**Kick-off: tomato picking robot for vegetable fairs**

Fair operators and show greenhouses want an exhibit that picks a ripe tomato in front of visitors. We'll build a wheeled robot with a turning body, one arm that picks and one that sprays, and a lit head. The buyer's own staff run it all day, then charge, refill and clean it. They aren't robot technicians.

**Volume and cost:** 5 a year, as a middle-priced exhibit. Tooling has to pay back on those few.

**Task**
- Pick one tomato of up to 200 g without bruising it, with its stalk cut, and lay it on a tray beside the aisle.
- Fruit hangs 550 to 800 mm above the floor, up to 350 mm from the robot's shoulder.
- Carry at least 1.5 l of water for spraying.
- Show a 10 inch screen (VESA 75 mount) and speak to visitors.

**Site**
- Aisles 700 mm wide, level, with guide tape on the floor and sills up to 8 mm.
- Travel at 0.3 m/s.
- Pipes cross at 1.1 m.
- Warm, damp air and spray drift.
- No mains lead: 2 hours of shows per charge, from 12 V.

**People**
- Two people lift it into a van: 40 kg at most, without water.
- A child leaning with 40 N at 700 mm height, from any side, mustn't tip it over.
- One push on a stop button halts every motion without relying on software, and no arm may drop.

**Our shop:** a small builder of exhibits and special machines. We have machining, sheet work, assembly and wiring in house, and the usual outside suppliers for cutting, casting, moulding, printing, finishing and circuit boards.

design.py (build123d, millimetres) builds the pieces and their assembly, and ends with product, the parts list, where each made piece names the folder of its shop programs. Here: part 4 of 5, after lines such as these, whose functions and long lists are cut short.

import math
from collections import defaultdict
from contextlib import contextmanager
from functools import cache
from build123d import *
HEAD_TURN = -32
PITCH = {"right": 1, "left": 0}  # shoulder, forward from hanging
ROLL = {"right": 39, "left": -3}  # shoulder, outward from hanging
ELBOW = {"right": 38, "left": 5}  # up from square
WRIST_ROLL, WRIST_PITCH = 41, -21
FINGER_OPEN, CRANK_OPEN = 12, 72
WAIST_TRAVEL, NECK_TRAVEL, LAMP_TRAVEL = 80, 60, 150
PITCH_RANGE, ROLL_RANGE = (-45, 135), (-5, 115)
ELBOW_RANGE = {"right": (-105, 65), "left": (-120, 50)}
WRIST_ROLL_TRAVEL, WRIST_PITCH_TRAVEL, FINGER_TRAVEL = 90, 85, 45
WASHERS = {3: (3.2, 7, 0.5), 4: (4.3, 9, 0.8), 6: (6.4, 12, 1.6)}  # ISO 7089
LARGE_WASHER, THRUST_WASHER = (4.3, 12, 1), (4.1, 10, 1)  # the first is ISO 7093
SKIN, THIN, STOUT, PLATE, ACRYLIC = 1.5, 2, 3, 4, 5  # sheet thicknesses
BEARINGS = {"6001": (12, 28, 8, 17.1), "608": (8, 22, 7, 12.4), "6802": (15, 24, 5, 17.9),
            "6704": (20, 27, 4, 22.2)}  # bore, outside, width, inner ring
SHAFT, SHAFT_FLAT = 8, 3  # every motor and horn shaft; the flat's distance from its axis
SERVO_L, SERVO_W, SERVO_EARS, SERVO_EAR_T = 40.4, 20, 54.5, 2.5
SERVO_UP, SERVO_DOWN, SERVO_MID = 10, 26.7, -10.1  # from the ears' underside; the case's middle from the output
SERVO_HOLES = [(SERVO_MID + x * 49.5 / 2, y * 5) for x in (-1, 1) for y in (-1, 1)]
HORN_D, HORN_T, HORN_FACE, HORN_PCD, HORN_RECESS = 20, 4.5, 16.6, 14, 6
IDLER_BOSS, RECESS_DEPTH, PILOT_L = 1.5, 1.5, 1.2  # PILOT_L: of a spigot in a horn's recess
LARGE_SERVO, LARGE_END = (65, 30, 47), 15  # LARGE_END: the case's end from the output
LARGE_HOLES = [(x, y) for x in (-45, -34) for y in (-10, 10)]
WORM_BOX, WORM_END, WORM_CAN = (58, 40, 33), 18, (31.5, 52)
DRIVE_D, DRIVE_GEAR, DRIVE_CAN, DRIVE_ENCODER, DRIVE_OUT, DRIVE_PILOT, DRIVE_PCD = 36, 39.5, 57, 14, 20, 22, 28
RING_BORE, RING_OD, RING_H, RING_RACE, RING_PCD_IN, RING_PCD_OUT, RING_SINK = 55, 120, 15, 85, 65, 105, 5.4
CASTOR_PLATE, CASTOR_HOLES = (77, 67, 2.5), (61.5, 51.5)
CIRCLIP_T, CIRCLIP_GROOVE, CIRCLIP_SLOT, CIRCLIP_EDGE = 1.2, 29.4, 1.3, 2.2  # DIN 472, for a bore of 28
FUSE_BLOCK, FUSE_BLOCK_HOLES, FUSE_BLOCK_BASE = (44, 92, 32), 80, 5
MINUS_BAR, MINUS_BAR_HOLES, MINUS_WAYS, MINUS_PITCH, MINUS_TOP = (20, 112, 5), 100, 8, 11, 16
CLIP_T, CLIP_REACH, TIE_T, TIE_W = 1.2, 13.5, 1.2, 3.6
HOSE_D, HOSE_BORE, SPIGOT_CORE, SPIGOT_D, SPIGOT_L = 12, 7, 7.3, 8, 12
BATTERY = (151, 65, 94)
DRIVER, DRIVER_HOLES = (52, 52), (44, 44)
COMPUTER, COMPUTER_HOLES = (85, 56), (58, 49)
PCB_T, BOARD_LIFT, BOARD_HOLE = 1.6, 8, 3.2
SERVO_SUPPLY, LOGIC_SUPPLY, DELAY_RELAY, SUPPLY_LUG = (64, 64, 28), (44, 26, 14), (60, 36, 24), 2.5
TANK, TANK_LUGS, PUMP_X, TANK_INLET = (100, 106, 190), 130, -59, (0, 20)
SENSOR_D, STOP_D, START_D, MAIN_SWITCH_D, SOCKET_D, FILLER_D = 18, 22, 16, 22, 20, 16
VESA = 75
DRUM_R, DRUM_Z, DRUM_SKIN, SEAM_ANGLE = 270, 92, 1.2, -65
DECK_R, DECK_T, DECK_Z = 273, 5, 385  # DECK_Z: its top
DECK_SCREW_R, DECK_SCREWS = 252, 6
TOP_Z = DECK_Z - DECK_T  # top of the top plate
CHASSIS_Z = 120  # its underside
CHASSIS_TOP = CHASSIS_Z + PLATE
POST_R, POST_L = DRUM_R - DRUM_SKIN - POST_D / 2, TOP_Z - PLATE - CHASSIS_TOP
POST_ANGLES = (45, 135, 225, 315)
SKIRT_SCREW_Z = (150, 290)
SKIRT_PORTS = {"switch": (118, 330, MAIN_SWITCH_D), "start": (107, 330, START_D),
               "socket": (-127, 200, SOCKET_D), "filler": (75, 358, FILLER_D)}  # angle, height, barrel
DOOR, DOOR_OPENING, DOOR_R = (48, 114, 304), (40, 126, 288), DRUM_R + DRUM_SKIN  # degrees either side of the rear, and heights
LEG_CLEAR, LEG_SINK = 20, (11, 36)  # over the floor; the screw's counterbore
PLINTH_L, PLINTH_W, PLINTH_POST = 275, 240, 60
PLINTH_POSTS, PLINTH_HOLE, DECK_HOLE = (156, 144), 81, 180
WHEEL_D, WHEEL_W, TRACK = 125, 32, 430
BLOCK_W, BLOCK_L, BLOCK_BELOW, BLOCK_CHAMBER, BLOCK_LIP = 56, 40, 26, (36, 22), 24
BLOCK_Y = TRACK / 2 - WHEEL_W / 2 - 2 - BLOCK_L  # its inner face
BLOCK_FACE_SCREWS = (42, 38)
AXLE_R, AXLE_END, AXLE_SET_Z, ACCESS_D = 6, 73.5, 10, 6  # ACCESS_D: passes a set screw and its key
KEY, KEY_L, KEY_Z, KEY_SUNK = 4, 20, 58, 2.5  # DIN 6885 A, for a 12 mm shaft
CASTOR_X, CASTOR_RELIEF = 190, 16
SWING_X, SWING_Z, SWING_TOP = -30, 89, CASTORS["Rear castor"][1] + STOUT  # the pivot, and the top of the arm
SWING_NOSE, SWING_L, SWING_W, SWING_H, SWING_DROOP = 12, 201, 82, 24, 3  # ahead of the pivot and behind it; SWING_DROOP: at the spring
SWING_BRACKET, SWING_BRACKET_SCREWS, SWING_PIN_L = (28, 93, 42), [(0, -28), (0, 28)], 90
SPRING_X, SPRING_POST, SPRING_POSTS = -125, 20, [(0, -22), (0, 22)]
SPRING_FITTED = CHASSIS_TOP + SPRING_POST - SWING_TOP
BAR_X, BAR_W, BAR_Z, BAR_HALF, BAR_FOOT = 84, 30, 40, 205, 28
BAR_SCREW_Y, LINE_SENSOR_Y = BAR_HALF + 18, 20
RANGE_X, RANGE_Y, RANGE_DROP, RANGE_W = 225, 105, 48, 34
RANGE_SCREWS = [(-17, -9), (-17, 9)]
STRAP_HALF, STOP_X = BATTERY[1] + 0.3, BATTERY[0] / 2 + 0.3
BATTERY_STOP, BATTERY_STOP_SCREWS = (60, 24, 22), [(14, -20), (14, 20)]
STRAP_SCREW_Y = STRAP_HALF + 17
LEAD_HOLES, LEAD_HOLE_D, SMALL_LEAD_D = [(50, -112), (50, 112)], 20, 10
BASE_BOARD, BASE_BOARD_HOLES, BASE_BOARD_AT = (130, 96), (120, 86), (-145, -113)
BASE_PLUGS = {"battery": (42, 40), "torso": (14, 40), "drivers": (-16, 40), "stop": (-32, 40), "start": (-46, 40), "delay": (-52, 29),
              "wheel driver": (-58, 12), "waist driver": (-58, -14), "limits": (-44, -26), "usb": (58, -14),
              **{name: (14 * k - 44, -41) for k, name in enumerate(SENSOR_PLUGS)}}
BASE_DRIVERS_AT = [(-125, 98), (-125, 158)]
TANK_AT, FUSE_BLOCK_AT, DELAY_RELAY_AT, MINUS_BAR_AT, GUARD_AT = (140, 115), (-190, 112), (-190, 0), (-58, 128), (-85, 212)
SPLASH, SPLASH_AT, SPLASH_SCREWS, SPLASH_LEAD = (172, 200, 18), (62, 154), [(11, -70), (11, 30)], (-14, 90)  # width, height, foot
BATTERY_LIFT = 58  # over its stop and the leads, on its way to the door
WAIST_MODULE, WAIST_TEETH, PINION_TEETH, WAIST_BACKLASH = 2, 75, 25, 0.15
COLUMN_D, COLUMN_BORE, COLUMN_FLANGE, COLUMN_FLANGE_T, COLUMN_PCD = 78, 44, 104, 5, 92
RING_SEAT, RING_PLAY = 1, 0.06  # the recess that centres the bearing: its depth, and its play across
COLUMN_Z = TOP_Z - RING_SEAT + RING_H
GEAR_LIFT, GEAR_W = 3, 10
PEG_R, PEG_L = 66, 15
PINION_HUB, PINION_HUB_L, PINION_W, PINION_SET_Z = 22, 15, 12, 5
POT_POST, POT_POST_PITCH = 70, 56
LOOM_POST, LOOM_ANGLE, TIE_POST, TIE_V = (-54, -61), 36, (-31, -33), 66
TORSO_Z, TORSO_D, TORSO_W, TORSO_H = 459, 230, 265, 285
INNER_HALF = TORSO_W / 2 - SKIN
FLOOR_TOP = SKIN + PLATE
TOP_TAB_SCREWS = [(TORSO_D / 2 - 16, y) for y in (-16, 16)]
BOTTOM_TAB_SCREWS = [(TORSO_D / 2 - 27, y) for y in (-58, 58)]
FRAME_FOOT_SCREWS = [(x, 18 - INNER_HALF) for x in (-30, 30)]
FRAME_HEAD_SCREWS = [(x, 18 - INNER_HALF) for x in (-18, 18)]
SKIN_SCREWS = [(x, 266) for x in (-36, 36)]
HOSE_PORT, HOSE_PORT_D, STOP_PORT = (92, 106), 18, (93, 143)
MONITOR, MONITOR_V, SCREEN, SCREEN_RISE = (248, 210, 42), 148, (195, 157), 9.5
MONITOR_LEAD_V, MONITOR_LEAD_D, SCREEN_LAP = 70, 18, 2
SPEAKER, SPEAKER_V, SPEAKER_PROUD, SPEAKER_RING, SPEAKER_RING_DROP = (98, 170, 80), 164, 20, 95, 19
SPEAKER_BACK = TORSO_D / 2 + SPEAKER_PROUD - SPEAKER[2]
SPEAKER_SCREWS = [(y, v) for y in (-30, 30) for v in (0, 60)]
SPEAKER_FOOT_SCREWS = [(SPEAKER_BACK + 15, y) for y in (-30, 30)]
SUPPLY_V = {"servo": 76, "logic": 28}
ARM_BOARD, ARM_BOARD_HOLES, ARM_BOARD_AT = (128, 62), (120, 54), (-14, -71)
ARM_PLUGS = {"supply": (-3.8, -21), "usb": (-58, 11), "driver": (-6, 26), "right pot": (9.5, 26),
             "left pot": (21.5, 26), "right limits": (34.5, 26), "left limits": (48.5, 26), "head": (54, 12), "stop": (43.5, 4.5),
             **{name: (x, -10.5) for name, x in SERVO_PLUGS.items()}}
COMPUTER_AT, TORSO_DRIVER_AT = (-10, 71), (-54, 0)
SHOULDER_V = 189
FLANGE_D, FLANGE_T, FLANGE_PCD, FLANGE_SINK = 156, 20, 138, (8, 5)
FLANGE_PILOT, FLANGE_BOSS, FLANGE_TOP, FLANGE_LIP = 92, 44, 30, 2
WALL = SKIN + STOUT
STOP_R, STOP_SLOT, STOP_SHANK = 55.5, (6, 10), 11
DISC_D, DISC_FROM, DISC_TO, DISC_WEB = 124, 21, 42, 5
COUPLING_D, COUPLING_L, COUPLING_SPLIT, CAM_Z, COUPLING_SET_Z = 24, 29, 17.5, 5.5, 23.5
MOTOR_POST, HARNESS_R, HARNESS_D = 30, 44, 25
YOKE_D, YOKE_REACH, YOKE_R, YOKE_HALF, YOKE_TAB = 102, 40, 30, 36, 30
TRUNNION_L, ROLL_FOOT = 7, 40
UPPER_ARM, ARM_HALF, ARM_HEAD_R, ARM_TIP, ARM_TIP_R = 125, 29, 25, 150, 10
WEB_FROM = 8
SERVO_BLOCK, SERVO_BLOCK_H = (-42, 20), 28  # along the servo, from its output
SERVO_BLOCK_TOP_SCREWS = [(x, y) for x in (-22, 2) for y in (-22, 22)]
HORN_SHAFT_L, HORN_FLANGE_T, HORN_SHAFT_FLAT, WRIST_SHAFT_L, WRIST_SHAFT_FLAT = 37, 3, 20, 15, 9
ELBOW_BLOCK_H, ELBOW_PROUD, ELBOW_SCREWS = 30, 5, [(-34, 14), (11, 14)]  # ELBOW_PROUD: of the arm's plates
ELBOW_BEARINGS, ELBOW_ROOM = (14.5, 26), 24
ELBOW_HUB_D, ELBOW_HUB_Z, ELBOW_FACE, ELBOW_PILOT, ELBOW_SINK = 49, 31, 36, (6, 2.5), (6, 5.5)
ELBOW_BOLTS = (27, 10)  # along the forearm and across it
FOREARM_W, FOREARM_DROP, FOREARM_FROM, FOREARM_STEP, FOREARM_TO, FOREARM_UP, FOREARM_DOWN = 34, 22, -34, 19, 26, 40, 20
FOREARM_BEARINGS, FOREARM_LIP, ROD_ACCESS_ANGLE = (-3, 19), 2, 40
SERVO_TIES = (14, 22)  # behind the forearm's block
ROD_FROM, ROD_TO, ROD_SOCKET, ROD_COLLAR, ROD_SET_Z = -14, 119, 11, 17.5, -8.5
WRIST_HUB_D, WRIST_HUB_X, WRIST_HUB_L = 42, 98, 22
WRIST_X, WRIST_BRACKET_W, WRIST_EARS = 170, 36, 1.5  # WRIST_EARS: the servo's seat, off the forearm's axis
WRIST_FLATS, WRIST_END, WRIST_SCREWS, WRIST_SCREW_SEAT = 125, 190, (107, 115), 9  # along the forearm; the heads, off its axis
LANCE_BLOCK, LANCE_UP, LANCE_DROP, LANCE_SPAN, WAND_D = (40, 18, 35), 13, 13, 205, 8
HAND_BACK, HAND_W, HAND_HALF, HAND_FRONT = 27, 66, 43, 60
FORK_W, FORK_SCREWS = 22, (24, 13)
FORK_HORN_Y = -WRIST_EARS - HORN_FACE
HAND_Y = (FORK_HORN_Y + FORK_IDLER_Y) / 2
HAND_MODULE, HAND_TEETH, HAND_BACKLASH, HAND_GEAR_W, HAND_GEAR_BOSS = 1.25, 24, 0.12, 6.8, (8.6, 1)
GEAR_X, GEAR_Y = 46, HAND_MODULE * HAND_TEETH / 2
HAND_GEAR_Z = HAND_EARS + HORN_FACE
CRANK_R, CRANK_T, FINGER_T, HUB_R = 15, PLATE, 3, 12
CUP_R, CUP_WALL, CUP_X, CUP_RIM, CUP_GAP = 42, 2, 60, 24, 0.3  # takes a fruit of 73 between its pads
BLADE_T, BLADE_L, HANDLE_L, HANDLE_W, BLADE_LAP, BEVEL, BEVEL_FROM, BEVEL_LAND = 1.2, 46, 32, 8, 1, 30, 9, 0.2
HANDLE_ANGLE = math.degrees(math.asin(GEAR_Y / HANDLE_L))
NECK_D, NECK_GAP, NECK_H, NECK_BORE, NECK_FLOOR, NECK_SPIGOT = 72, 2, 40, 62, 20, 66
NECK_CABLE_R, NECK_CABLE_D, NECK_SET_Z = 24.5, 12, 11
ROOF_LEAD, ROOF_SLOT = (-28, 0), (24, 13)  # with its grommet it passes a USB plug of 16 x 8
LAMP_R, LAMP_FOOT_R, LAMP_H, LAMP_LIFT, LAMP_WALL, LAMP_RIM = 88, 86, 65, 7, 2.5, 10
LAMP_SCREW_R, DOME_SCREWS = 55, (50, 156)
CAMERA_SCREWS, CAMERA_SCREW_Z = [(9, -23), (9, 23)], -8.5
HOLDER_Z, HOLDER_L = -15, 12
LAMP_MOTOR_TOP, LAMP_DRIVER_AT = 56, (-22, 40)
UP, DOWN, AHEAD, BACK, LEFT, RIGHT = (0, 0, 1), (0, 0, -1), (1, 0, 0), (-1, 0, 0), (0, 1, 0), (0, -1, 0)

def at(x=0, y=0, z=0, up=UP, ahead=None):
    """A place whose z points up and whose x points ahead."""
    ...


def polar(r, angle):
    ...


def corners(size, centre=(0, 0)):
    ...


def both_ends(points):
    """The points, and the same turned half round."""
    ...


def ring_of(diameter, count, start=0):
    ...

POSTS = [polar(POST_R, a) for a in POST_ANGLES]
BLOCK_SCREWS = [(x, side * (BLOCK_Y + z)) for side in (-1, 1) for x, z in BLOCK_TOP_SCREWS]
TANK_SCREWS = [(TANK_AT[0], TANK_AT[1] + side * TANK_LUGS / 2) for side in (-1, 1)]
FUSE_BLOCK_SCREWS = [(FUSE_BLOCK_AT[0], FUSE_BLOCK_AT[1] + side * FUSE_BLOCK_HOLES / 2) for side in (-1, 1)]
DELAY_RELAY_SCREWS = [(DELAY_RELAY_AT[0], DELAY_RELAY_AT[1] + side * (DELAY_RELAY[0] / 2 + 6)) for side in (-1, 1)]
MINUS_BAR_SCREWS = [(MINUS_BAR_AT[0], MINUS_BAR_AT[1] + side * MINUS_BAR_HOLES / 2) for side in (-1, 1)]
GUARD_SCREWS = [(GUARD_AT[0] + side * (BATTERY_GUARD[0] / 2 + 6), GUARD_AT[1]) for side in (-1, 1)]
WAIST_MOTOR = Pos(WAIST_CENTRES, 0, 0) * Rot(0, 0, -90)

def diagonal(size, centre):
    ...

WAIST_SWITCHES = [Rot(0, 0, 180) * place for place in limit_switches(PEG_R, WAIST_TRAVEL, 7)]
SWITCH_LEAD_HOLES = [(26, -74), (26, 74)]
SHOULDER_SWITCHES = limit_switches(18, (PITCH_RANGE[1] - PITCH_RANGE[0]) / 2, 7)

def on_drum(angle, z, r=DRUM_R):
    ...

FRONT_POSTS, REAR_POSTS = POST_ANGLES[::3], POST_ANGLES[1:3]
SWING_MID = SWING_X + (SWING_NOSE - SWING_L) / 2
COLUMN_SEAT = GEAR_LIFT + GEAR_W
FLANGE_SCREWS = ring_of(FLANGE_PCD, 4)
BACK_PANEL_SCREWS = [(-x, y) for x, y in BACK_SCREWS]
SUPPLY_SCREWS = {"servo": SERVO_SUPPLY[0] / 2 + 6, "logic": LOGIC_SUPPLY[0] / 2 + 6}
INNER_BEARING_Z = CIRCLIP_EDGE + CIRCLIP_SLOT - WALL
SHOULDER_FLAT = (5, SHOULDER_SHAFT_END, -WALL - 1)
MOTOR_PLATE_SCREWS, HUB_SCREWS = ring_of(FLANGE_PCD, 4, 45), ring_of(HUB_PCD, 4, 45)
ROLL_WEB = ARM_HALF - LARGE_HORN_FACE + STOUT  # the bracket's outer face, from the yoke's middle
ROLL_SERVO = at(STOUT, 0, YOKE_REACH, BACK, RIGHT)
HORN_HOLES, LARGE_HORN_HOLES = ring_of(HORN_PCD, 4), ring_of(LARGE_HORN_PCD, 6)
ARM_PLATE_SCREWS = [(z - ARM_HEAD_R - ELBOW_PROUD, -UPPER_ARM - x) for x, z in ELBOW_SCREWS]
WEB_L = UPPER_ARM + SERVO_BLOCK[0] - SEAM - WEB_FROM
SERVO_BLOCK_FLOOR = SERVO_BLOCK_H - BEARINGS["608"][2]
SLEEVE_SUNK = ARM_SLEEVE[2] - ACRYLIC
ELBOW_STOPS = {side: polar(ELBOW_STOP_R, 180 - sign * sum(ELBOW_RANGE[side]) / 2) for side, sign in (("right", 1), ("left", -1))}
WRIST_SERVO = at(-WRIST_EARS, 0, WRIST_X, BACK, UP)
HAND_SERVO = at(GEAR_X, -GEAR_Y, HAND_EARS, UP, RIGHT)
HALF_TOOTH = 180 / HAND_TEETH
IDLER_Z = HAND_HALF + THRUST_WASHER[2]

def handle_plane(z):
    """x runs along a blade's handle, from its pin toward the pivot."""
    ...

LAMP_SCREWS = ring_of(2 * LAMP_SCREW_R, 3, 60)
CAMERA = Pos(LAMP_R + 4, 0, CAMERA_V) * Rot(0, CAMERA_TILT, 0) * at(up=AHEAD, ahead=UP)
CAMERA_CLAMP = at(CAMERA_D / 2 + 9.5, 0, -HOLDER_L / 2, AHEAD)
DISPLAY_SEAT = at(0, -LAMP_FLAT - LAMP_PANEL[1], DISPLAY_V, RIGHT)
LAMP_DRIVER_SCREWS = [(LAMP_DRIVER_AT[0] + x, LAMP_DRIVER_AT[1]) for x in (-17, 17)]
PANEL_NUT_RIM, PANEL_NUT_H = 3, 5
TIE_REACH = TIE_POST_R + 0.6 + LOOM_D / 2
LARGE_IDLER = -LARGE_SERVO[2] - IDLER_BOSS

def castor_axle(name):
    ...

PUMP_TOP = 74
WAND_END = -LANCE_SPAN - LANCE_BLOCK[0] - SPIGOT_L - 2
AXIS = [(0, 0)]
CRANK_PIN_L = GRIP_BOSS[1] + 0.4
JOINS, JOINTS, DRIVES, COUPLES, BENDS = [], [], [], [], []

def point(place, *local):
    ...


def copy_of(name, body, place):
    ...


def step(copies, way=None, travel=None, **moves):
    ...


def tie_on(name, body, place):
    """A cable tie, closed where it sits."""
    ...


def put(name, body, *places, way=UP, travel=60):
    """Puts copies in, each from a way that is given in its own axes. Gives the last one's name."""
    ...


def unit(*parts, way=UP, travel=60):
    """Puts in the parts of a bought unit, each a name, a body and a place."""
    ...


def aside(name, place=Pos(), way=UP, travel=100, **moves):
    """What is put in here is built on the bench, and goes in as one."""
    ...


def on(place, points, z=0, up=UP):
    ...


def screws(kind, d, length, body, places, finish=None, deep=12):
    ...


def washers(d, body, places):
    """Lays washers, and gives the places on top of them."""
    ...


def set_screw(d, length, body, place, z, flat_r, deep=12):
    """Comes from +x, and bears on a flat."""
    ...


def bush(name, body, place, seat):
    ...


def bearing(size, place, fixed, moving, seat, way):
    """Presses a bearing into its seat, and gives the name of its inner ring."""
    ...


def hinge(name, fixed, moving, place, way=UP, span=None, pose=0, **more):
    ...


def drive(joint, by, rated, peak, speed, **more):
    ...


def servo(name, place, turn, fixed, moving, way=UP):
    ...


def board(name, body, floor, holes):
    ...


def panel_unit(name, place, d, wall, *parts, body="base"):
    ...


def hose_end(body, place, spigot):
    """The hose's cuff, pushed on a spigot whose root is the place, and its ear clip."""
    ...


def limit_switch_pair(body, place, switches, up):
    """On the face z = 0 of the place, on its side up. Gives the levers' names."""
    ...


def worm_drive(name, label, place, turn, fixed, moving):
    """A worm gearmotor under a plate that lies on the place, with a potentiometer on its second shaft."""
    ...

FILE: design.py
def servo_with_shaft(name, shaft, place, turn, fixed, moving):
    """A servo whose ears' top is z = 0 of the place, with a shaft on its horn; it slides into its block as one."""
    seat = place * Pos(0, 0, -SERVO_EAR_T)
    horn = seat * Rot(0, 0, turn) * Pos(0, 0, HORN_FACE)
    with aside(shaft.lower(), place, DOWN, 70):
        by = servo(name, seat, turn, fixed, moving)
        put(shaft, moving, horn)
        screws("Button", 3, 6, moving, on(horn, HORN_HOLES, HORN_FLANGE_T))
    screws("Button", 3, 10, fixed, on(seat, SERVO_HOLES, 0, DOWN))
    return by


def castor(name, body, top):
    fork, wheel, axle = name.lower(), name.lower() + " wheel", top * castor_axle(name)
    unit((name + " plate", body, top), (name + " fork", fork, top), (name + " wheel", wheel, axle), way=DOWN)
    hinge(fork, body, fork, top)
    hinge(wheel, fork, wheel, axle)
    return on(top, corners(CASTOR_HOLES), -CASTOR_PLATE[2], DOWN)


def swing_angle(behind, above, z):
    """The arm's turn at which a point of it, behind and above the pivot, stands at the height z."""
    return math.degrees(math.asin((z - SWING_Z) / math.hypot(behind, above)) - math.atan2(above, behind))


# ---- Chassis and running gear
UNDER, CHASSIS = Pos(0, 0, CHASSIS_Z), Pos(0, 0, CHASSIS_TOP)
put("Chassis", "base", UNDER)

SWING, SPRING_TOP = at(SWING_X, 0, SWING_Z, LEFT), Pos(SPRING_X, 0, CHASSIS_TOP + SPRING_POST)
DROOP_Z = SWING_TOP - STOUT - SWING_DROOP
SWING_RANGE = (round(swing_angle(SWING_X - SPRING_X + WASHERS[6][1] / 2, SWING_TOP - STOUT - SWING_Z, DROOP_Z), 2),
               round(swing_angle(SWING_L, SWING_TOP - SWING_Z, CHASSIS_Z), 2))
put("Swing bracket", "base", UNDER * Pos(SWING_X, 0), way=DOWN)
screws("Cap", 4, 8, "base", washers(4, "base", on(UNDER * Pos(SWING_X, 0), SWING_BRACKET_SCREWS, -PLATE, DOWN)))
with aside("swing arm", way=DOWN):
    arm, top = put("Swing arm", "swing arm", Pos(SWING_MID, 0, SWING_TOP)), Pos(-CASTOR_X, 0, SWING_TOP - STOUT)
    for way in (LEFT, RIGHT):
        bush("Swing bush", "swing arm", at(SWING_X, way[1] * SWING_W / 2, SWING_Z, way), arm)
    seats = castor("Rear castor", "swing arm", top)
    screws("Button", 6, 16, "swing arm", on(top, corners(CASTOR_HOLES), STOUT))
    put("Lock nut M6", "swing arm", *seats, travel=20)
put("Swing pin", "base", SWING * Pos(0, 0, PLATE - SWING_BRACKET[1] / 2), travel=110)
put("Lock nut M6", "base", SWING * at(z=-SWING_BRACKET[1] / 2, up=DOWN), travel=20)
hinge("rear swing", "base", "swing arm", SWING, span=SWING_RANGE)
put("Spring standoff", "base", *on(CHASSIS * Pos(SPRING_X, 0), SPRING_POSTS))
spring = put("Castor spring", "base", SPRING_TOP * Pos(0, 0, -SPRING_FITTED))
put("Spring plate", "base", SPRING_TOP)
screws("Cap", 4, 10, "base", on(SPRING_TOP, SPRING_POSTS, PLATE))
screws("Hexagon", 6, 60, "base", on(SPRING_TOP, AXIS, PLATE))
put("Lock nut M6", "base", *washers(6, "base", [at(SPRING_X, 0, DROOP_Z, DOWN)]), travel=20)
SPRINGS = [{"copy": spring, "from": ["base", point(SPRING_TOP)], "to": ["swing arm", [SPRING_X, 0, SWING_TOP]]}]
STOPS = [{"joint": "rear swing", "at": angle, "between": [arm, other]} for angle, other in zip(SWING_RANGE, ("Washer M6-1", "Chassis-1"))]
screws("Cap", 6, 16, "base", castor("Castor", "base", UNDER * Pos(CASTOR_X, 0)))
put("Lock nut M6", "base", *on(CHASSIS, corners(CASTOR_HOLES, (CASTOR_X, 0))))

WHEELS = {"right": at(0, -BLOCK_Y, WHEEL_D / 2, RIGHT, AHEAD), "left": at(0, BLOCK_Y, WHEEL_D / 2, LEFT, BACK)}
for side, axis in WHEELS.items():
    wheel, face, hub = side + " wheel", axis * Pos(0, 0, -STOUT), TRACK / 2 - BLOCK_Y
    with aside(wheel + " unit", way=DOWN, travel=60):
        block = put("Wheel block", "base", axis)
        rings = [bearing("6001", axis * Pos(0, 0, BLOCK_CHAMBER[1] + k * BEARINGS["6001"][2]), "base", wheel, block, DOWN) for k in (1, 0)]
        axle = put("Wheel axle", wheel, axis, way=DOWN, travel=90)
        with aside(wheel + " motor", axis, DOWN, 40):
            by = unit(("Wheel motor", "base", face), ("Wheel motor shaft", wheel, face))
            put("Wheel motor plate", "base", face)
            screws("Button", 3, 8, "base", on(axis, ring_of(DRIVE_PCD, 4, 45)))
        screws("Cap", 4, 10, "base", on(face, corners(BLOCK_FACE_SCREWS), 0, DOWN))
        set_screw(4, 5, wheel, axis, AXLE_SET_Z, SHAFT_FLAT, BLOCK_W / 2)
        put("Wheel key", wheel, axis * at(AXLE_R - KEY_SUNK, 0, KEY_Z, AHEAD, UP))
        put("Drive wheel", wheel, axis * Pos(0, 0, hub))
        put("Wheel washer", wheel, axis * Pos(0, 0, hub + WHEEL_W / 2))
        screws("Cap", 4, 10, wheel, on(axis, AXIS, hub + WHEEL_W / 2 + 1.5))
    JOINS += [[ring, axle, "press"] for ring in rings]
    hinge(wheel, "base", wheel, Pos(axis.position), LEFT)
    drive(wheel, by, 3, 6, 280)
    screws("Cap", 5, 12, "base", [place for place in on(CHASSIS, BLOCK_SCREWS) if place.position.Y * axis.position.Y > 0])
with aside("line sensors", way=DOWN):
    put("Sensor bar", "base", at(BAR_X, 0, CHASSIS_Z, DOWN))
    for y in (-LINE_SENSOR_Y, LINE_SENSOR_Y):
        panel_unit("Line sensor", at(BAR_X, y, BAR_Z, DOWN), SENSOR_D, STOUT)
screws("Button", 4, 8, "base", on(UNDER, [(BAR_X, -BAR_SCREW_Y), (BAR_X, BAR_SCREW_Y)], -STOUT, DOWN))
for y in (-RANGE_Y, RANGE_Y):
    put("Range bracket", "base", at(RANGE_X, y, CHASSIS_Z, DOWN, BACK))
    screws("Button", 4, 8, "base", on(UNDER * Pos(RANGE_X, y), RANGE_SCREWS, -THIN, DOWN))
    panel_unit("Range sensor", at(RANGE_X, y, CHASSIS_Z - RANGE_DROP, AHEAD), SENSOR_D, THIN)

# ---- Inside the drum
put("Plate grommet", "base", *on(UNDER, LEAD_HOLES))
for turn in (0, 180):
    stop = CHASSIS * Rot(0, 0, turn) * Pos(STOP_X, 0)
    put("Battery stop", "base", stop)
    screws("Button", 4, 8, "base", on(stop, BATTERY_STOP_SCREWS, THIN))
FUSES = CHASSIS * Pos(*FUSE_BLOCK_AT)
put("Fuse block", "base", FUSES)
screws("Cap", 4, 10, "base", on(CHASSIS, FUSE_BLOCK_SCREWS, FUSE_BLOCK_BASE))
DELAY = CHASSIS * Pos(*DELAY_RELAY_AT) * Rot(0, 0, 90)
put("Delay relay", "base", DELAY)
screws("Button", 3, 6, "base", on(CHASSIS, DELAY_RELAY_SCREWS, SUPPLY_LUG))
MINUS, GUARD = CHASSIS * Pos(*MINUS_BAR_AT), CHASSIS * Pos(*GUARD_AT)
put("Minus bar", "base", MINUS)
screws("Cap", 4, 10, "base", on(CHASSIS, MINUS_BAR_SCREWS, MINUS_BAR[2]))
put("Battery guard", "base", GUARD)
screws("Button", 3, 6, "base", on(CHASSIS, GUARD_SCREWS, SUPPLY_LUG))
SCREEN_FOOT = CHASSIS * Pos(*SPLASH_AT)
SCREEN_PORT = SCREEN_FOOT * at(0, *SPLASH_LEAD, AHEAD)
put("Splash screen", "base", SCREEN_FOOT)
screws("Button", 4, 8, "base", on(SCREEN_FOOT, SPLASH_SCREWS, SKIN))
put("Panel grommet", "base", SCREEN_PORT)
tank = put("Tank", "base", CHASSIS * Pos(*TANK_AT))
screws("Cap", 4, 10, "base", on(CHASSIS, TANK_SCREWS, 5))
SPIGOT = CHASSIS * Pos(TANK_AT[0] + PUMP_X, TANK_AT[1], PUMP_TOP) * Rot(0, 0, 90)
hose_end("base", SPIGOT, tank)
board("Base board", "base", CHASSIS * Pos(*BASE_BOARD_AT), corners(BASE_BOARD_HOLES))
for centre in BASE_DRIVERS_AT:
    board("Motor driver", "base", CHASSIS * Pos(*centre), diagonal(DRIVER_HOLES, (0, 0)))
put("Post", "base", *[Rot(0, 0, angle) * Pos(POST_R, 0, CHASSIS_TOP) for angle in POST_ANGLES])
put("Leg", "base", *on(Pos(), POSTS, LEG_CLEAR), way=DOWN)
screws("Cap", 6, 80, "base", on(Pos(), POSTS, LEG_CLEAR + LEG_SINK[1], DOWN), deep=LEG_SINK[1])
PORTS = {name: on_drum(angle, z) for name, (angle, z, _) in SKIRT_PORTS.items()}


def drum_unit(name, port):
    """Its nut bears on the wall's curve."""
    d = SKIRT_PORTS[port][2]
    panel_unit(name, PORTS[port], d, DRUM_R - math.sqrt((DRUM_R - DRUM_SKIN) ** 2 - (d / 2 + PANEL_NUT_RIM) ** 2))


with aside("skirt", travel=320):
    put("Skirt", "base", Pos(0, 0, DRUM_Z))
    for name, port in (("Main switch", "switch"), ("Start button", "start"), ("Charge socket", "socket"), ("Filler", "filler")):
        drum_unit(name, port)
screws("Button", 4, 12, "base", [on_drum(angle, z) for angle in FRONT_POSTS for z in SKIRT_SCREW_Z], "blackened steel")
for side in (-1, 1):
    step([copy_of("Battery", "base", CHASSIS * Pos(0, side * BATTERY[1] / 2))], path=[[0, 0, BATTERY_LIFT], [-DRUM_R - BATTERY[0], 0, 0]])
with aside("strap", travel=120):
    JOINS.append([put("Battery strap", "base", CHASSIS), put("Battery pad", "base", CHASSIS * Pos(0, 0, BATTERY[2]), way=DOWN, travel=120), "glue"])
screws("Button", 4, 8, "base", on(CHASSIS, [(0, -STRAP_SCREW_Y), (0, STRAP_SCREW_Y)], THIN))
put("Service door", "base", Pos(0, 0, DOOR[1]), way=BACK, travel=100)
screws("Button", 4, 12, "base", [on_drum(angle, z, DOOR_R) for angle in REAR_POSTS for z in SKIRT_SCREW_Z], "blackened steel")

# ---- Waist
TOP, RING, COLUMN, TORSO = Pos(0, 0, TOP_Z), Pos(0, 0, TOP_Z - RING_SEAT), Pos(0, 0, COLUMN_Z), Pos(0, 0, TORSO_Z)
WAIST_DRIVE = Pos(0, 0, TOP_Z - PLATE) * WAIST_MOTOR
LOOM_CLIP = TOP * Pos(*LOOM_POST, -PLATE - POT_POST) * Rot(0, 0, LOOM_ANGLE) * at(up=DOWN, ahead=RIGHT)
PINION_TURN = 90 - 6 * 360 / PINION_TEETH  # a whole number of teeth from the mesh
with aside("top plate", travel=120):
    put("Top plate", "base", Pos(0, 0, TOP_Z - PLATE))
    put("Small grommet", "base", *on(TOP, SWITCH_LEAD_HOLES, -PLATE))
    by = worm_drive("Waist motor", "waist", WAIST_DRIVE, PINION_TURN, "base", "waist pinion")
    unit(("Waist bearing outer ring", "base", RING), ("Waist bearing inner ring", "torso", RING))
    screws("Cap", 5, 20, "base", on(RING, ring_of(RING_PCD_OUT, 8), RING_H - RING_SINK))
    put("Lock nut M5", "base", *on(TOP, ring_of(RING_PCD_OUT, 8), -PLATE, DOWN), travel=20)
    put("Long standoff", "base", *on(TOP, [LOOM_POST], -PLATE, DOWN))
    put("Cable clip", "base", LOOM_CLIP)
    screws("Button", 4, 8, "base", on(LOOM_CLIP, AXIS, 2 * CLIP_T))
screws("Sunk", 4, 10, "base", on(TOP, POSTS))
pinion = WAIST_DRIVE * Rot(0, 0, PINION_TURN) * Pos(0, 0, PLATE + 1)
put("Waist pinion", "waist pinion", pinion)
set_screw(5, 8, "waist pinion", pinion, PINION_SET_Z, SHAFT_FLAT)
BENDS += [[lever, "Waist peg-1"] for lever in limit_switch_pair("base", TOP, WAIST_SWITCHES, UP)]
with aside("column"):
    put("Waist column", "torso", COLUMN)
    put("Waist gear", "torso", COLUMN * Pos(0, 0, GEAR_LIFT), way=DOWN)
    screws("Cap", 4, 16, "torso", on(COLUMN, ring_of(COLUMN_PCD, 4), COLUMN_SEAT + COLUMN_FLANGE_T))
    put("Waist peg", "torso", COLUMN * at(-PEG_R, 0, GEAR_LIFT, DOWN))
hinge("waist", "base", "torso", TOP, span=(-WAIST_TRAVEL, WAIST_TRAVEL))
hinge("waist pinion", "base", "waist pinion", WAIST_DRIVE)
COUPLES.append({"follows": "waist pinion", "drive": "waist", "ratio": -WAIST_TEETH / PINION_TEETH, "between": ["Waist pinion-1", "Waist gear-1"]})
drive("waist", by, 4.8, 9, 30)
DECK = Pos(0, 0, DECK_Z)
put("Deck", "base", TOP, travel=120)
screws("Sunk", 4, 10, "base", on(DECK, ring_of(2 * DECK_SCREW_R, DECK_SCREWS, 30)))
put("Plinth standoff", "base", *on(DECK, corners(PLINTH_POSTS)))
put("Plinth", "base", DECK, travel=120)
screws("Button", 4, 8, "base", on(DECK, corners(PLINTH_POSTS), PLINTH_POST + SKIN))
JOINS.append([put("Column seal", "torso", DECK * Pos(0, 0, PLINTH_POST + SKIN), travel=30), "Waist column-1", "press"])

# ---- Torso
FLOOR = TORSO * Pos(0, 0, FLOOR_TOP)
with aside("torso floor"):
    put("Torso floor", "torso", TORSO * Pos(0, 0, SKIN))
    screws("Hexagon", 4, 8, "torso", on(TORSO, BACK_PANEL_SCREWS, 0, DOWN))
screws("Cap", 5, 80, "torso", on(FLOOR, ring_of(RING_PCD_IN, 4, 45)))
LOOM_TIE = TORSO * Pos(*TIE_POST, TIE_V) * Rot(0, 0, 45)
LOOM_END = LOOM_TIE * Pos(TIE_REACH, 0, 14)
JOINS.append([put("Long standoff", "torso", FLOOR * Pos(*TIE_POST) * Rot(0, 0, 45)), tie_on("Loom tie", "torso", LOOM_TIE), "tie"])
put("Loom plug", "torso", LOOM_END)
board("Arm board", "torso", FLOOR * Pos(*ARM_BOARD_AT), corners(ARM_BOARD_HOLES))
board("Computer", "torso", FLOOR * Pos(*COMPUTER_AT), corners(COMPUTER_HOLES))
board("Motor driver", "torso", FLOOR * Pos(*TORSO_DRIVER_AT), diagonal(DRIVER_HOLES, (0, 0)))
SUPPLIES = {name: TORSO * at(SPEAKER_BACK - STOUT, 0, v, BACK) for name, v in SUPPLY_V.items()}

with aside("converters"):
    put("Speaker bracket", "torso", FLOOR * Pos(SPEAKER_BACK - STOUT, 0))
    for name, place in SUPPLIES.items():
        put(name.title() + " converter", "torso", place, travel=30)
        screws("Button", 3, 6, "torso", on(place, [(-SUPPLY_SCREWS[name], 0), (SUPPLY_SCREWS[name], 0)], SUPPLY_LUG))
screws("Button", 4, 8, "torso", on(FLOOR, SPEAKER_FOOT_SCREWS, STOUT))
CABINET = TORSO * at(SPEAKER_BACK, 0, SPEAKER_V, AHEAD)
unit(("Loudspeaker", "torso", CABINET), ("Loudspeaker ring", "torso", CABINET * Pos(0, -SPEAKER_RING_DROP, SPEAKER[2])))
screws("Button", 4, 8, "torso", on(CABINET, SPEAKER_SCREWS, -STOUT, DOWN))

# ---- Shoulders; the left is the right, turned half round
SIDES = {"right": (1, Rot(0, 0, 0)), "left": (-1, Rot(0, 0, 180))}
PITCH_MID = sum(PITCH_RANGE) / 2
SHOULDER, FLANGE, DISC, YOKE, MOTOR = {}, {}, {}, {}, {}
for side, (sign, turn) in SIDES.items():
    body, panel, swing = side + " shoulder", TORSO * turn * at(0, -INNER_HALF, 0, RIGHT), sign * (PITCH[side] - PITCH_MID)
    axis = SHOULDER[side] = panel * Pos(0, SHOULDER_V, SKIN)
    FLANGE[side], YOKE[side] = axis * turn, axis * Rot(0, 0, sign * PITCH[side])
    MOTOR[side] = axis * Pos(0, 0, -WALL - MOTOR_POST - PLATE) * Rot(0, 0, 90 - sign * 45)
    disc = DISC[side] = FLANGE[side] * Rot(0, 0, swing)
    coupling, width = disc * at(z=-WALL, up=DOWN), BEARINGS["6001"][2]
    with aside(side + " side", axis, UP, 150):
        put("Side frame", "torso", TORSO * turn)
        put(side.title() + " panel", "torso", panel)
        screws("Button", 3, 5, "torso", on(panel, SKIN_SCREWS, SKIN))
        if side == "left":
            put("Panel grommet", "torso", panel * Pos(*HOSE_PORT))
            STOP = panel * Pos(*STOP_PORT, SKIN)
            panel_unit("Stop button", STOP, STOP_D, SKIN, "Stop button head", body="torso")
        with aside(side + " flange", axis):
            seat = put("Shoulder flange", "torso", FLANGE[side])
            rings = [bearing("6001", axis * Pos(0, 0, FLANGE_TOP - FLANGE_LIP - width), "torso", body, seat, DOWN)]
            put("Shoulder spacer", "torso", axis * Pos(0, 0, INNER_BEARING_Z + width), way=DOWN)
            put("Shoulder inner spacer", body, axis * Pos(0, 0, INNER_BEARING_Z + width), way=DOWN)
            rings.append(bearing("6001", axis * Pos(0, 0, INNER_BEARING_Z), "torso", body, seat, DOWN))
            # The circlip is squeezed in with pliers, not pushed over a barb
            JOINS.append([put("Circlip", "torso", axis * Pos(0, 0, INNER_BEARING_Z - CIRCLIP_T), way=DOWN, travel=20), seat, "snap"])
            shaft = put("Shoulder shaft", body, disc, travel=80)  # against a tube under the far inner ring, as are elbow hubs and forearm rod
            levers = limit_switch_pair("torso", FLANGE[side] * Pos(0, 0, -WALL), SHOULDER_SWITCHES, DOWN)
        put("Motor standoff", "torso", *on(axis, FLANGE_SCREWS, -WALL, DOWN))
        screws("Cap", 4, 25, "torso", on(axis, FLANGE_SCREWS, FLANGE_T - FLANGE_SINK[1]))
        put("Shoulder coupling", body, coupling)
        cam = screws("Cap", 4, 10, body, [coupling * at(SHOULDER_FLAT[0] + 10, 0, CAM_Z, AHEAD)])
        BENDS += [[lever, cam] for lever in levers]
        set_screw(5, 8, body, coupling, CAM_Z + 7, SHOULDER_FLAT[0])
        with aside(side + " shoulder drive", axis, DOWN, 40):
            put("Shoulder motor plate", "torso", MOTOR[side])
            put("Harness grommet", "torso", MOTOR[side] * Pos(*polar(HARNESS_R, -sign * 45)))
            by = worm_drive("Shoulder motor", body, MOTOR[side], swing - sign * 45 - 90, "torso", body)
        screws("Cap", 4, 10, "torso", on(MOTOR[side], MOTOR_PLATE_SCREWS, 0, DOWN))
        set_screw(5, 8, body, coupling * Rot(0, 0, 90), COUPLING_SET_Z, SHAFT_FLAT)
    screws("Cap", 4, 8, "torso", on(FLOOR * turn, FRAME_FOOT_SCREWS, STOUT))
    JOINS += [[ring, shaft, "press"] for ring in rings]
    hinge(body + " pitch", "torso", body, Pos(axis.position), RIGHT, PITCH_RANGE, PITCH[side])
    drive(body + " pitch", by, 3.5, 7, 48)


def clinch_nuts(panel, place, points, z):
    """Pressed in under a tab."""
    JOINS.extend([put("Clinch nut", "torso", seat, travel=10), panel, "press"] for seat in on(place, points, z, DOWN))


with aside("front panel", way=AHEAD):
    panel = put("Front panel", "torso", TORSO)
    clinch_nuts(panel, TORSO, BOTTOM_TAB_SCREWS, 0)
    clinch_nuts(panel, TORSO, TOP_TAB_SCREWS, TORSO_H - STOUT - SKIN)
screws("Button", 3, 8, "torso", on(FLOOR, BOTTOM_TAB_SCREWS))
ROOF = TORSO * Pos(0, 0, TORSO_H)
NECK_BLOCK = ROOF * Pos(0, 0, -STOUT - SERVO_BLOCK_H) * Rot(0, 0, 180)
with aside("roof"):
    ring = bearing("608", NECK_BLOCK * Pos(0, 0, SERVO_BLOCK_FLOOR), "torso", "head", put("Servo block", "torso", NECK_BLOCK), UP)
    by = servo_with_shaft("Small servo", "Horn shaft", NECK_BLOCK, HEAD_TURN - 90, "torso", "head")
    JOINS.append([ring, "Horn shaft-1", "glue"])  # with retaining compound, so that the bearing carries the head and the servo only turns it
    put("Torso roof", "torso", ROOF * Pos(0, 0, -STOUT))
    put("Roof grommet", "torso", ROOF * Pos(*ROOF_LEAD, -STOUT))
    screws("Sunk", 3, 10, "torso", on(NECK_BLOCK, SERVO_BLOCK_TOP_SCREWS, SERVO_BLOCK_H + STOUT))
screws("Button", 3, 6, "torso", on(ROOF, both_ends(FRAME_HEAD_SCREWS) + TOP_TAB_SCREWS))
hinge("neck", "torso", "head", ROOF, span=(-NECK_TRAVEL, NECK_TRAVEL), pose=HEAD_TURN)
drive("neck", by, 0.33, 1, 180)

# ---- Head
NECK = ROOF * Rot(0, 0, HEAD_TURN)
LAMP = NECK * Pos(0, 0, NECK_H + PLATE)
LAMP_SHAFT = LAMP * Pos(0, 0, LAMP_MOTOR_TOP)
with aside("head"):
    housing = put("Lamp housing", "head", LAMP)
    by = unit(("Lamp motor", "head", LAMP_SHAFT), ("Lamp motor shaft", "lamp plate", LAMP_SHAFT), way=DOWN, travel=80)
    screws("Pan", 1.6, 4, "head", on(LAMP_SHAFT, [(-4.5, 0), (4.5, 0)], 2))
    put("Lamp driver", "head", LAMP * Pos(*LAMP_DRIVER_AT, LAMP_LIFT + 13))
    screws("Tapping", 2.9, 9.5, "head", on(LAMP, LAMP_DRIVER_SCREWS, LAMP_LIFT + 13 + PCB_T))
    put("Camera holder", "head", LAMP * CAMERA * Pos(0, 0, HOLDER_Z), way=DOWN, travel=25)
    screws("Tapping", 2.9, 16, "head", on(LAMP * CAMERA, CAMERA_SCREWS, CAMERA_SCREW_Z))
    put("Camera", "head", LAMP * CAMERA)
    screws("Tapping", 2.9, 9.5, "head", [LAMP * CAMERA * Pos(0, 0, HOLDER_Z) * CAMERA_CLAMP])
    JOINS.append([put("Display", "head", LAMP * DISPLAY_SEAT), housing, "glue"])
    JOINS.append([put("LED plate", "lamp plate", LAMP_SHAFT * Pos(0, 0, 4)), by[1], "glue"])  # with retaining compound; the flat drives it
    put("Lamp dome", "head", LAMP * Pos(0, 0, LAMP_H))
    screws("Tapping", 2.9, 16, "head", on(LAMP, corners(DOME_SCREWS), LAMP_H - LAMP_RIM, DOWN))
    with aside("neck", way=DOWN):
        JOINS.append([put("Neck", "head", NECK), put("Head plate", "head", NECK * Pos(0, 0, NECK_H)), "glue"])
    screws("Tapping", 2.9, 16, "head", on(LAMP, LAMP_SCREWS, -PLATE, DOWN))
set_screw(4, 12, "head", NECK * Rot(0, 0, 90), NECK_SET_Z, SHAFT_FLAT)
hinge("lamp", "head", "lamp plate", LAMP_SHAFT, span=(-LAMP_TRAVEL, LAMP_TRAVEL))
drive("lamp", by, 0.05, 0.15, 90)

# ---- Yokes and upper arms
YOKE_FACE = DISC_TO + ACRYLIC
ROLL_S = YOKE_FACE + YOKE_REACH
ELBOW_SERVOS = {"right": ("Strong servo", 1.5, 4.5), "left": ("Middle servo", 0.9, 2.8)}  # a servo's rated torque is a third of its stall
UPPER, ELBOW_BLOCK, LOWER, ROLL_SEAT = {}, {}, {}, {}
for side, (sign, _) in SIDES.items():
    body, upper, lower, yoke = side + " shoulder", side + " upper arm", side + " forearm", YOKE[side]
    roll_axis, bracket = yoke * at(0, 0, ROLL_S, AHEAD, DOWN), yoke * at(ROLL_WEB, 0, YOKE_FACE, UP, BACK)
    arm = UPPER[side] = roll_axis * Rot(0, 0, -ROLL[side])
    block = ELBOW_BLOCK[side] = arm * at(-ARM_HEAD_R - ELBOW_PROUD, -UPPER_ARM, 0, AHEAD, RIGHT)
    hub = block * Rot(0, 0, -sign * ELBOW[side])
    LOWER[side], ROLL_SEAT[side] = hub * Pos(0, 0, ELBOW_FACE), bracket * ROLL_SERVO
    put("Shoulder disc", body, DISC[side])
    screws("Cap", 4, 30, body, on(DISC[side], [(-STOP_R, 0)], DISC_TO))
    with aside(side + " yoke", yoke):
        plate = put("Yoke disc", body, yoke * Pos(0, 0, DISC_TO))
        for name, lining, x, way in (("Trunnion cheek", "Trunnion bush", YOKE_HALF, UP), ("Pivot cheek", "Pivot bush", -YOKE_HALF - ACRYLIC, DOWN)):
            cheek = put(name, body, yoke * at(x, 0, ROLL_S, AHEAD, RIGHT), way=RIGHT)
            JOINS.append([cheek, plate, "glue"])
            bush(lining, body, roll_axis * at(z=way[2] * (YOKE_HALF + ACRYLIC), up=way), cheek)
    put("Roll bracket", body, bracket)
    screws("Cap", 4, 20, body, washers(4, body, on(yoke, HUB_SCREWS, YOKE_FACE + STOUT)))
    by = servo("Large servo", ROLL_SEAT[side], -ROLL[side] - 90, body, upper, LEFT)
    screws("Button", 3, 8, body, on(ROLL_SEAT[side], LARGE_HOLES, STOUT))
    hinge(body + " roll", body, upper, roll_axis, DOWN, ROLL_RANGE, ROLL[side])
    drive(body + " roll", by, 3, 9, 90)  # the right arm, stretched level with its fruit, asks 2.9 N m here and 1.47 of the elbow
    with aside(upper, arm, RIGHT, 100):
        seat = put("Elbow block", upper, block)
        rings = [bearing("6704", block * Pos(0, 0, ELBOW_BEARINGS[0]), upper, lower, seat, UP)]
        put("Elbow spacer", upper, block * Pos(0, 0, ELBOW_BEARINGS[0] + BEARINGS["6704"][2]))
        put("Elbow inner spacer", lower, block * Pos(0, 0, ELBOW_BEARINGS[0] + BEARINGS["6704"][2]))
        rings.append(bearing("6704", block * Pos(0, 0, ELBOW_BEARINGS[1]), upper, lower, seat, UP))
        shaft = put("Elbow hub", lower, hub)
        stop = screws("Cap", 4, 10, upper, on(block, [ELBOW_STOPS[side]], ELBOW_BLOCK_H))
        STOPS += [{"joint": side + " elbow", "at": end - ELBOW[side], "between": [shaft, stop]} for end in ELBOW_RANGE[side]]
        JOINS += [[ring, shaft, "press"] for ring in rings]
        by = servo(ELBOW_SERVOS[side][0], block * Pos(0, 0, -SERVO_EAR_T), -sign * ELBOW[side], upper, lower, DOWN)
        screws("Cap", 3, 20, lower, on(hub, HORN_HOLES, ELBOW_FACE - ELBOW_SINK[1]))
        screws("Button", 3, 10, upper, on(block, SERVO_HOLES, -SERVO_EAR_T, DOWN))
        # The sleeves take the screws' pull off the acrylic, and the shear: 810 N, or 20 MPa, when the roll servo stalls on the hand
        plates = []
        for name, z, way in (("Horn plate", ARM_HALF, UP), ("Pivot plate", -ARM_HALF - ACRYLIC, DOWN)):
            plates.append(put(name, upper, arm * Pos(0, 0, z), way=way))
            put("Arm sleeve", upper, *on(arm, ARM_PLATE_SCREWS, way[2] * (ARM_HALF - SLEEVE_SUNK), way), travel=20)
            put("Large washer", upper, *on(arm, ARM_PLATE_SCREWS, way[2] * (ARM_HALF + ACRYLIC), way), travel=20)
            screws("Button", 4, 20, upper, on(arm, ARM_PLATE_SCREWS, way[2] * (ARM_HALF + ACRYLIC + LARGE_WASHER[2]), way))
        bush("Pivot bush", upper, arm * Pos(0, 0, -ARM_HALF), plates[1])
        web = put("Arm web", upper, arm * at(-ARM_HEAD_R, -WEB_FROM - WEB_L / 2, 0, AHEAD, UP), way=DOWN)
        JOINS += [[web, plate, "glue"] for plate in plates]
    put("Trunnion", upper, arm * Pos(0, 0, ARM_HALF + ACRYLIC))
    screws("Button", 3, 16, upper, on(arm, LARGE_HORN_HOLES, ARM_HALF + ACRYLIC + TRUNNION_L))
    put("Roll pivot screw", body, ROLL_SEAT[side] * at(z=LARGE_IDLER, up=DOWN))
    # The elbow has its whole travel once the arm is raised; hanging, the controller keeps the forearm off deck and torso
    hinge(side + " elbow", upper, lower, block, (0, 0, -sign), ELBOW_RANGE[side], ELBOW[side], after={body + " pitch": 45 if side == "right" else 90})
    drive(side + " elbow", by, *ELBOW_SERVOS[side][1:], 120)

# ---- Spray lance, on the left elbow
LANCE_HALF = LANCE_BLOCK[1] / 2 + STOUT
LANCE = LOWER["left"] * at(0, 0, LANCE_HALF, BACK, LEFT)
WAND = LANCE * at(LANCE_SPAN + LANCE_BLOCK[0] / 2, 0, -LANCE_DROP, AHEAD)


def lance_bolts(x, way):
    return [LANCE * at(u, way[1] * LANCE_HALF, v, way) for u, v in corners(ELBOW_BOLTS, (x, 0))]


with aside("lance", LOWER["left"], UP, 15):
    put("Lance block", "left forearm", LANCE)
    put("Lance block", "left forearm", LANCE * Pos(LANCE_SPAN, 0))
    wand = put("Spray wand", "left forearm", WAND, travel=300)
    screws("Set", 3, 6, "left forearm", on(LANCE, [(0, 0), (LANCE_SPAN, 0)], -LANCE_DROP - WAND_D / 2 - 6, DOWN))
    put("Lance plate", "left forearm", LANCE * at(0, -LANCE_BLOCK[1] / 2, 0, RIGHT, AHEAD), LANCE * at(LANCE_SPAN, LANCE_BLOCK[1] / 2, 0, LEFT, BACK))
    screws("Cap", 4, 35, "left forearm", washers(4, "left forearm", lance_bolts(LANCE_SPAN, RIGHT)))
    put("Lock nut M4", "left forearm", *washers(4, "left forearm", lance_bolts(LANCE_SPAN, LEFT)), travel=20)
screws("Cap", 4, 30, "left forearm", washers(4, "left forearm", lance_bolts(0, RIGHT)), deep=1)
WAND_TAIL = WAND * at(z=WAND_END + SPIGOT_L, up=DOWN)
hose_end("left forearm", WAND_TAIL, wand)

# ---- Right forearm and wrist
FOREARM = LOWER["right"] * at(FOREARM_DROP, 0, FOREARM_W / 2, RIGHT, AHEAD)
ROD = FOREARM * Rot(0, 0, WRIST_ROLL)
WRIST = ROD * at(up=BACK, ahead=UP)
WRIST_BRACKET = ROD * Rot(0, 0, 90)
HAND = WRIST * Pos(WRIST_X, 0, 0) * Rot(0, -WRIST_PITCH, 0)
with aside("forearm", LOWER["right"], UP, 15):
    block = put("Forearm block", "right forearm", FOREARM)
    rings = [bearing("6802", FOREARM * Pos(0, 0, FOREARM_BEARINGS[1]), "right forearm", "wrist", block, DOWN)]
    put("Forearm spacer", "right forearm", FOREARM * Pos(0, 0, FOREARM_BEARINGS[0] + BEARINGS["6802"][2]), way=DOWN)
    put("Forearm inner spacer", "wrist", FOREARM * Pos(0, 0, FOREARM_BEARINGS[0] + BEARINGS["6802"][2]), way=DOWN)
    rings.append(bearing("6802", FOREARM * Pos(0, 0, FOREARM_BEARINGS[0]), "right forearm", "wrist", block, DOWN))
    rod = put("Forearm rod", "wrist", WRIST_BRACKET, way=DOWN, travel=160)
    by = servo_with_shaft("Middle servo", "Wrist shaft", FOREARM * Pos(0, 0, FOREARM_FROM), WRIST_ROLL, "right forearm", "wrist")
    set_screw(4, 5, "wrist", ROD, ROD_SET_Z, SHAFT_FLAT, FOREARM_W / 2)
screws("Cap", 4, 40, "right forearm", washers(4, "right forearm", on(LOWER["right"], corners(ELBOW_BOLTS[::-1]), FOREARM_W)), deep=1)
JOINS += [[ring, rod, "press"] for ring in rings]
JOINS += [[tie_on("Servo tie", "right forearm", FOREARM * Pos(0, 0, FOREARM_FROM - back)), by[0], "tie"] for back in SERVO_TIES]
hinge("wrist roll", "right forearm", "wrist", FOREARM, span=(-WRIST_ROLL_TRAVEL, WRIST_ROLL_TRAVEL), pose=WRIST_ROLL)
drive("wrist roll", by, 0.9, 2.8, 180)
with aside("wrist", ROD, UP, 40):
    JOINS.append([put("Wrist bracket", "wrist", WRIST_BRACKET), put("Wrist hub", "wrist", WRIST_BRACKET * Pos(0, 0, WRIST_HUB_X), way=DOWN), "glue"])
    by = servo("Wrist servo", WRIST_BRACKET * WRIST_SERVO, WRIST_PITCH, "wrist", "hand")
    screws("Button", 3, 8, "wrist", on(WRIST_BRACKET * WRIST_SERVO, SERVO_HOLES, SERVO_EAR_T))
screws("Cap", 3, 10, "wrist", [WRIST_BRACKET * at(WRIST_SCREW_SEAT, 0, z, AHEAD) for z in WRIST_SCREWS], deep=WRIST_HUB_D / 2)
hinge("wrist pitch", "wrist", "hand", HAND, RIGHT, (-WRIST_PITCH_TRAVEL, WRIST_PITCH_TRAVEL), WRIST_PITCH)
drive("wrist pitch", by, 0.5, 1.5, 120)

# ---- Hand: the same geared pair above, for the scissors, and below, for the fingers
PALM = HAND * Pos(0, HAND_Y, 0)
GEAR_TOP = HAND_GEAR_Z + HAND_GEAR_W
SCISSORS_Z = GEAR_TOP + CRANK_T + CRANK_PIN_L / 2
HAND_SEAT = {}


def geared_pair(label, place, opening, gear, levers, t, travel, motor, *rating):
    """A bracket with its servo and two gears, and a lever of that thickness on each. Gives the levers' places."""
    driver, idler, seat = label + " driver", label + " idler", place * HAND_SERVO
    first, second = place * Pos(GEAR_X, -GEAR_Y, GEAR_TOP) * Rot(0, 0, -opening), place * Pos(GEAR_X, GEAR_Y, GEAR_TOP) * Rot(0, 0, opening)
    put("Hand bracket", "hand", place)
    put("Thrust washer", "hand", place * Pos(GEAR_X, GEAR_Y, HAND_HALF))
    gears = [put(gear, idler, second * Rot(0, 0, 90 - HALF_TOOTH) * Pos(0, 0, -HAND_GEAR_W))]
    put("Idler pin", "hand", place * Pos(GEAR_X, GEAR_Y, IDLER_Z))
    screws("Button", 4, 12, "hand", on(place, [(GEAR_X, GEAR_Y)], HAND_HALF - STOUT, DOWN))
    put("Servo spacer", "hand", *on(seat, SERVO_HOLES, SERVO_EAR_T), way=DOWN)
    HAND_SEAT[label] = seat
    by = servo(motor, seat, -opening, "hand", driver, DOWN)
    screws("Button", 3, 16, "hand", washers(3, "hand", on(seat, SERVO_HOLES, 0, DOWN)))
    gears.append(put(gear, driver, first * Pos(0, 0, -HAND_GEAR_W)))
    for name, body, lever, length in zip(levers, (driver, idler), (first, second), (14, 10)):
        put(name, body, lever)
        screws("Button", 3, length, body, on(lever, ring_of(HORN_PCD, 2, 90), t))
    hinge(label, "hand", driver, first, DOWN, (0, travel), opening)
    hinge(idler, "hand", idler, second, UP, (0, travel), opening)
    COUPLES.append({"follows": idler, "drive": label, "ratio": 1, "between": gears})
    drive(label, by, *rating)
    return first, second


with aside("hand", HAND, AHEAD):
    put("Wrist fork", "hand", HAND)
    with aside("gripper", HAND, AHEAD):
        fingers = geared_pair("gripper", PALM * Rot(180, 0, 0), FINGER_OPEN, "Hand gear", ("Left finger", "Right finger"), FINGER_T,
                              FINGER_TRAVEL, "Small servo", 0.33, 1, 120)
        for side, lever, name, body in zip((1, -1), fingers, ("Left finger-1", "Right finger-1"), ("gripper driver", "gripper idler")):
            JOINS.append([put("Finger pad", body, lever * Pos(CUP_X, side * GEAR_Y, -CUP_RIM) * Rot(side * 55, 0, 0), way=DOWN, travel=20),
                          name, "glue"])
    screws("Button", 3, 5, "hand", [PALM * at(HAND_BACK - THIN, y, z, BACK) for y, z in corners(FORK_SCREWS)[::2]])
    with aside("cutter", HAND, UP):
        # The stalk, on the bowl's axis, is cut 17 to 20 mm from the pivot, with 70 N at the servo's rating
        cranks = geared_pair("scissors", PALM, CRANK_OPEN, "Scissors gear", ("Crank", "Crank"), CRANK_T, CRANK_OPEN, "Strong servo", 1.5, 4.5, 180)
    screws("Button", 3, 5, "hand", [PALM * at(HAND_BACK - THIN, y, z, BACK) for y, z in corners(FORK_SCREWS)[1::2]])
    reach, spread = polar(CRANK_R, CRANK_OPEN)
    handle = math.degrees(math.asin((GEAR_Y + spread) / HANDLE_L))
    PIVOT = PALM * Pos(GEAR_X + reach + polar(HANDLE_L, handle)[0], 0, SCISSORS_Z)
    BLADES = {"upper blade": PIVOT * Rot(0, 0, handle - HANDLE_ANGLE), "lower blade": PIVOT * Rot(180, 0, 0) * Rot(0, 0, handle - HANDLE_ANGLE)}
    with aside("scissors", HAND, UP):
        for body, place in BLADES.items():
            JOINS.append([put("Blade", body, place), put("Blade grip", body, place * handle_plane(0).location, way=BACK), "glue"])
        put("Wave washer", "lower blade", *washers(4, "lower blade", [PIVOT * Pos(0, 0, BLADE_T)]))
        put("Scissors pin", "lower blade", PIVOT * Pos(0, 0, -BLADE_T))
        put("Lock nut M3", "lower blade", PIVOT * at(z=-BLADE_T, up=DOWN))
    for body, crank, carrier in zip(BLADES, cranks, ("scissors driver", "scissors idler")):
        put("Crank pin", carrier, crank * Pos(CRANK_R, 0, CRANK_T))
        hinge(body, carrier, body, crank * Pos(CRANK_R, 0, CRANK_T))
screws("Button", 3, 6, "hand", [HAND * at(x, FORK_HORN_Y - THIN, z, RIGHT) for x, z in HORN_HOLES])
put("Short pin", "wrist", WRIST_BRACKET * WRIST_SERVO * at(z=-SERVO_DOWN - IDLER_BOSS, up=DOWN))

# ---- Back panel, last on and first off: the arm board, the computer, the converters and the shoulder drives lie behind it
REAR, SET = TORSO * Rot(0, 0, 180), TORSO * at(-TORSO_D / 2, 0, MONITOR_V, BACK, RIGHT)
with aside("back panel", way=BACK, travel=120):
    clinch_nuts(put("Back panel", "torso", REAR), REAR, TOP_TAB_SCREWS, TORSO_H - STOUT - SKIN)
    put("Panel grommet", "torso", TORSO * at(SKIN - TORSO_D / 2, 0, MONITOR_LEAD_V, BACK))
    unit(("Monitor", "torso", SET), ("Monitor screen", "torso", SET * Pos(0, SCREEN_RISE, MONITOR[2] - 5)))
    screws("Button", 4, 8, "torso", on(SET, corners((VESA, VESA)), -SKIN, DOWN))
screws("Button", 3, 6, "torso", on(REAR, TOP_TAB_SCREWS, TORSO_H))


# ======== Leads and hoses ========

CABLES = []
RED, BLACK, GREY, ORANGE, PALE = "red plastic", "black plastic", "grey plastic", "#f0622a plastic", "#f2e6ea plastic"


def run(body, place, *points):
    return [(body, Vector(point(place, *p))) for p in points]


def in_base(*points):
    return run("base", Pos(), *points)


def in_torso(*points):
    return run("torso", Pos(), *points)


def cable(d, cores, finish, *runs):
    """A smooth line through runs of points; a hose has no cores."""
    bodies, points = zip(*[station for stations in runs for station in stations])
    legs = [(b - a).normalized() for a, b in zip(points, points[1:])]
    ways = [(a + b).normalized() for a, b in zip(legs[:1] + legs, legs + legs[-1:])]
    CABLES.append({"d": d, **({"cores": cores} if cores else {}), "finish": finish,
                   "through": [[body, [round(v, 2) for v in p], [round(v, 3) for v in way]] for body, p, way in zip(bodies, points, ways)]})


def terminal(body, place, x, y, z=0, rise=25):
    """Up from a terminal; reversed, down to it."""
    return run(body, place, (x, y, z), (x, y, z + rise))


def base_plug(name, rise=25, x=0):
    return terminal("base", CHASSIS * Pos(*BASE_BOARD_AT, BOARD_LIFT) * Pos(x, 0), *BASE_PLUGS[name], PCB_T, rise)


def arm_plug(name, rise=22, y=0):
    return terminal("torso", FLOOR * Pos(*ARM_BOARD_AT, BOARD_LIFT) * Pos(0, y), *ARM_PLUGS[name], PCB_T, rise)


def driver_plug(which, name, rise=22):
    body, floor, centre = ("torso", FLOOR, TORSO_DRIVER_AT) if which == "shoulders" else ("base", CHASSIS, BASE_DRIVERS_AT[which == "waist"])
    return terminal(body, floor * Pos(*centre, BOARD_LIFT + PCB_T),
                    *{"supply": (0, -21, 10), "a": (-8, 21, 10), "b": (8, 21, 10), "signal": (21, 0, 9)}[name], rise)


def computer_plug(x, y, z, rise=25):
    return terminal("torso", FLOOR * Pos(*COMPUTER_AT, BOARD_LIFT + PCB_T), x, y, z, rise)


def battery_tab(side, pole, rise=18):
    return terminal("base", CHASSIS, 15 - BATTERY[0] / 2, side * BATTERY[1] / 2 - pole * 22, BATTERY[2] + 7, rise)


def behind_port(name, deep, x=0):
    return terminal("base", PORTS[name] * Rot(180, 0, 0), x, 0, deep, 22)


def servo_lead(body, place, end=-1):
    x, z = SERVO_MID + end * SERVO_L / 2, 3.7 - SERVO_DOWN
    return run(body, place, (x + end * 9, 0, z), (x, 0, z))


def large_servo_lead(body, place):
    x, z = LARGE_END - LARGE_SERVO[0], 12 - LARGE_SERVO[2]
    return run(body, place, (x - 6, 0, z), (x, 0, z))


def worm_tags(body, place):
    return run(body, place, *[(WORM_END - WORM_BOX[0] - WORM_CAN[1] - out, 10, -WORM_BOX[2] / 2) for out in (6, 20)])


def pot_lugs(body, place):
    return run(body, place, *[(-out, 0, -POT_POST - THIN - 9) for out in (16, 30)])


def fuse_way(k, rise=26):
    return terminal("base", FUSES, 14, 14 * k - 21, 14, rise)


def minus_way(k, rise=20):
    return terminal("base", MINUS, 0, (k - (MINUS_WAYS - 1) / 2) * MINUS_PITCH, MINUS_TOP, rise)
